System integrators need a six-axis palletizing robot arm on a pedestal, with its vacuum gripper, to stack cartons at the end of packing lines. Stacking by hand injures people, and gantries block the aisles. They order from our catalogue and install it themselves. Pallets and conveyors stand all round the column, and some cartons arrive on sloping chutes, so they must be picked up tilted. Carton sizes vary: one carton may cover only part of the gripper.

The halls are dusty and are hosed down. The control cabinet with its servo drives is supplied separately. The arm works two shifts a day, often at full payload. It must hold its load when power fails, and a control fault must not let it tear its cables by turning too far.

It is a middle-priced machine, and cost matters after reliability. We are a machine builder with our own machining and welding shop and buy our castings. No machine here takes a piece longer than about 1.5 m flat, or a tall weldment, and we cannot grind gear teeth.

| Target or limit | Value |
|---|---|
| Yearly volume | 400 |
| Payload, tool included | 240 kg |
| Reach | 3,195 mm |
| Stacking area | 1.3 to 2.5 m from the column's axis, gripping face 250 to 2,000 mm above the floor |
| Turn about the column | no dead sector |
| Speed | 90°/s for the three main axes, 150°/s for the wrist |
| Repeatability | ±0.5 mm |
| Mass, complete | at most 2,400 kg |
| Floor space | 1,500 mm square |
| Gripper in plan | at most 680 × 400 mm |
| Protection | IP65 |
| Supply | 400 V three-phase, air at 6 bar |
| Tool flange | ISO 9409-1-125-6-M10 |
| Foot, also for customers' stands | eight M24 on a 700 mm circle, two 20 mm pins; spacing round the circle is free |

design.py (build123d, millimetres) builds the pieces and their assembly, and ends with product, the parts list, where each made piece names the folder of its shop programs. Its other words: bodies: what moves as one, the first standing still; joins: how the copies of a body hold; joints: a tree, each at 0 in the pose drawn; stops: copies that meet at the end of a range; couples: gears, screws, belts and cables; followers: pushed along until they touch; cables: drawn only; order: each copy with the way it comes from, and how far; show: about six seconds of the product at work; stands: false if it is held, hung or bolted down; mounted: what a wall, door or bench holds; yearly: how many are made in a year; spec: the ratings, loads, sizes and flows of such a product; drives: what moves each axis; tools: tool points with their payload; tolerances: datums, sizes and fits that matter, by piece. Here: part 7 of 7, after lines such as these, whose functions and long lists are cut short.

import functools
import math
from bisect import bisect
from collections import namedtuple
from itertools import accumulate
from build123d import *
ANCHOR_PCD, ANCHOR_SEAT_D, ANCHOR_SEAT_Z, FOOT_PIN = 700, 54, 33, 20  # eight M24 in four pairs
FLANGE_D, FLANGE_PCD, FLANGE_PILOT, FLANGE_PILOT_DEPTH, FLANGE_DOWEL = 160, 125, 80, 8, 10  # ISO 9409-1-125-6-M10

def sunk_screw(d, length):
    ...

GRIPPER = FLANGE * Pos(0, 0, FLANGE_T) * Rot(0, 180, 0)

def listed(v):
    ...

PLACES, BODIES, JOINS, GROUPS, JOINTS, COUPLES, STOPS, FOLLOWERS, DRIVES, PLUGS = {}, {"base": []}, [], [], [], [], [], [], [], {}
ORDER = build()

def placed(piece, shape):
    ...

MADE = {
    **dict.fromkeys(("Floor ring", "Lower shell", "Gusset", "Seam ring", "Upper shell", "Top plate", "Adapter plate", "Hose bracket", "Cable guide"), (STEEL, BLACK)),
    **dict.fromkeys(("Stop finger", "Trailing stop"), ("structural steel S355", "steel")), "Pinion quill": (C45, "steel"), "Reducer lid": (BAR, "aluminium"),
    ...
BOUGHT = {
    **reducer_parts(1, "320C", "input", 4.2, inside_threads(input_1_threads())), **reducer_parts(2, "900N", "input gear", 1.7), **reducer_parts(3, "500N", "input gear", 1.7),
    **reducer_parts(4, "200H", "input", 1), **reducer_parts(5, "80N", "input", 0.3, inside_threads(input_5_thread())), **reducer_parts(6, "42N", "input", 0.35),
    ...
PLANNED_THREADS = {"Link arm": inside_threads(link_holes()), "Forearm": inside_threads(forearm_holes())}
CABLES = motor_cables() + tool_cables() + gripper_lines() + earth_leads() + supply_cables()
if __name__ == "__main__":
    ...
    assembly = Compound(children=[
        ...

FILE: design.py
        *placed("Sunk screw M5x20", sunk_screw(5, 20)),  # Sunk screw M5x20
        *placed("Sunk screw M6x16", sunk_screw(6, 16)),  # Sunk screw M6x16
        *placed("Sunk screw M6x40", sunk_screw(6, 40)),  # Sunk screw M6x40
        *placed("Sunk screw M8x30", sunk_screw(8, 30)),  # Sunk screw M8x30
    ])

product = {
    "name": "Six-axis palletizing arm on a pedestal",
    "yearly": 400,

    "pieces": {**{name: {"folder": name.lower().replace(" ", "_"), "material": material, "finish": finish, **({"threads": PLANNED_THREADS[name]} if name in PLANNED_THREADS else {})} for name, (material, finish) in MADE.items()}, **BOUGHT},
    # Pieces that are too large for the tumbler have their cut edges brushed before they are painted.
    "bodies": BODIES,
    # Screws are of class 12.9. Threads that turn, shake or reach into oil, grease or vacuum get sealing thread lock.
    # The faces of motors, reducers and gear rooms, and the caps of the vacuum housings, get flange sealant, which isn't listed as a join
    "joins": JOINS,
    "joints": JOINTS,
    "couples": COUPLES,
    "stops": STOPS,
    "followers": FOLLOWERS,
    # Each rating is the lesser of the reducer's and of what the motor gives through it. A reducer's rating is the mean load for its life, and its peak what it may carry in each cycle.
    # Stretched out with 240 kg, axes 2 and 3 carry more than that mean; their long motors hold it, and at rest their brakes.
    "drives": DRIVES,
    "tools": [{"on": "Tool flange-1", "at": listed(GRIPPER.position), "payload_kg": 240}],
    # Rails, all from the controller's cabinet through the panel on the base:
    #   6 x three-phase 400 V from the cabinet's servo drives, motor cable socket: axes 1 and 3 at 24 to 27 A (60 A peak) on 4G6 and axis 2 at 48 A (73 A for a second) on 4G10, with plugs for a lasting 70 A, axes 4, 5, 6 at 5 A (13 A peak) on 4G1.5 and 30 A plugs
    #   24 V 6 A for the six brakes, from the cabinet's brake outputs, on a pair in each motor's power cable
    #   24 V 0.3 A for the resolver board, and its RS-485 link, data cable socket; the board excites each resolver by an amplifier of its own, and reads it and the thermistor through its signal cable
    #   24 V 1 A for the ejectors' valves and vacuum switches, data cable socket, on the tool cable, through the hose coupling and the swivel's slip ring, to the gripper's junction box
    #   air at 6 bar from the air inlet through the swivel to the ejectors
    #   earth by its own lead to the panel's stud, and on by 10 mm2 leads to base, column and link arm; to the pedestal by the base's bare foot and its eight bolts; to each motor and the forearm by the power cables
    # In the tool's hose, the air line and the tool cable are drawn as one
    # The fuses of these rails are in the cabinet; the board has its own. The stop buttons and gate switches are wired to the cabinet, where two channels cut the drives and drop the brakes.
    "cables": CABLES,
    "order": ORDER,
    "show": [{"move": {"axis 2": 12, "axis 3": -4, "axis 5": -8}, "seconds": 0.8},
             {"move": {"axis 2": -22, "axis 3": -12, "axis 5": 34}, "seconds": 1},
             {"move": {"axis 1": 180, "axis 6": 90, "axis 2": -14, "axis 3": -45, "axis 5": 59}, "seconds": 2},
             {"move": {"axis 2": 22, "axis 3": -62, "axis 5": 40}, "seconds": 0.9},
             {"move": {"axis 2": -30, "axis 3": -60, "axis 5": 90}, "seconds": 0.9},
             {"move": {"axis 1": 90, "axis 4": 100, "axis 5": 60}, "seconds": 1.3},
             {"move": {"axis 1": -5, "axis 6": 0, "axis 2": 0, "axis 3": 0, "axis 4": 0, "axis 5": 0}, "seconds": 1.5}],
    "tolerances": {"together": [["Gripper adapter", "Adapter foot"], ["Adapter foot", "Carrier plate"], ["Elbow housing", "Motor plate"]]},
    "stands": False,
    "mounted": ["Floor ring-1"],
    "spec": {"grams": 2028000, "volts": 400, "ip": 65, "mates": [["Tool flange-1", f"PCD {FLANGE_PCD}"], ["Base-1", f"PCD {ANCHOR_PCD}"]]},
}
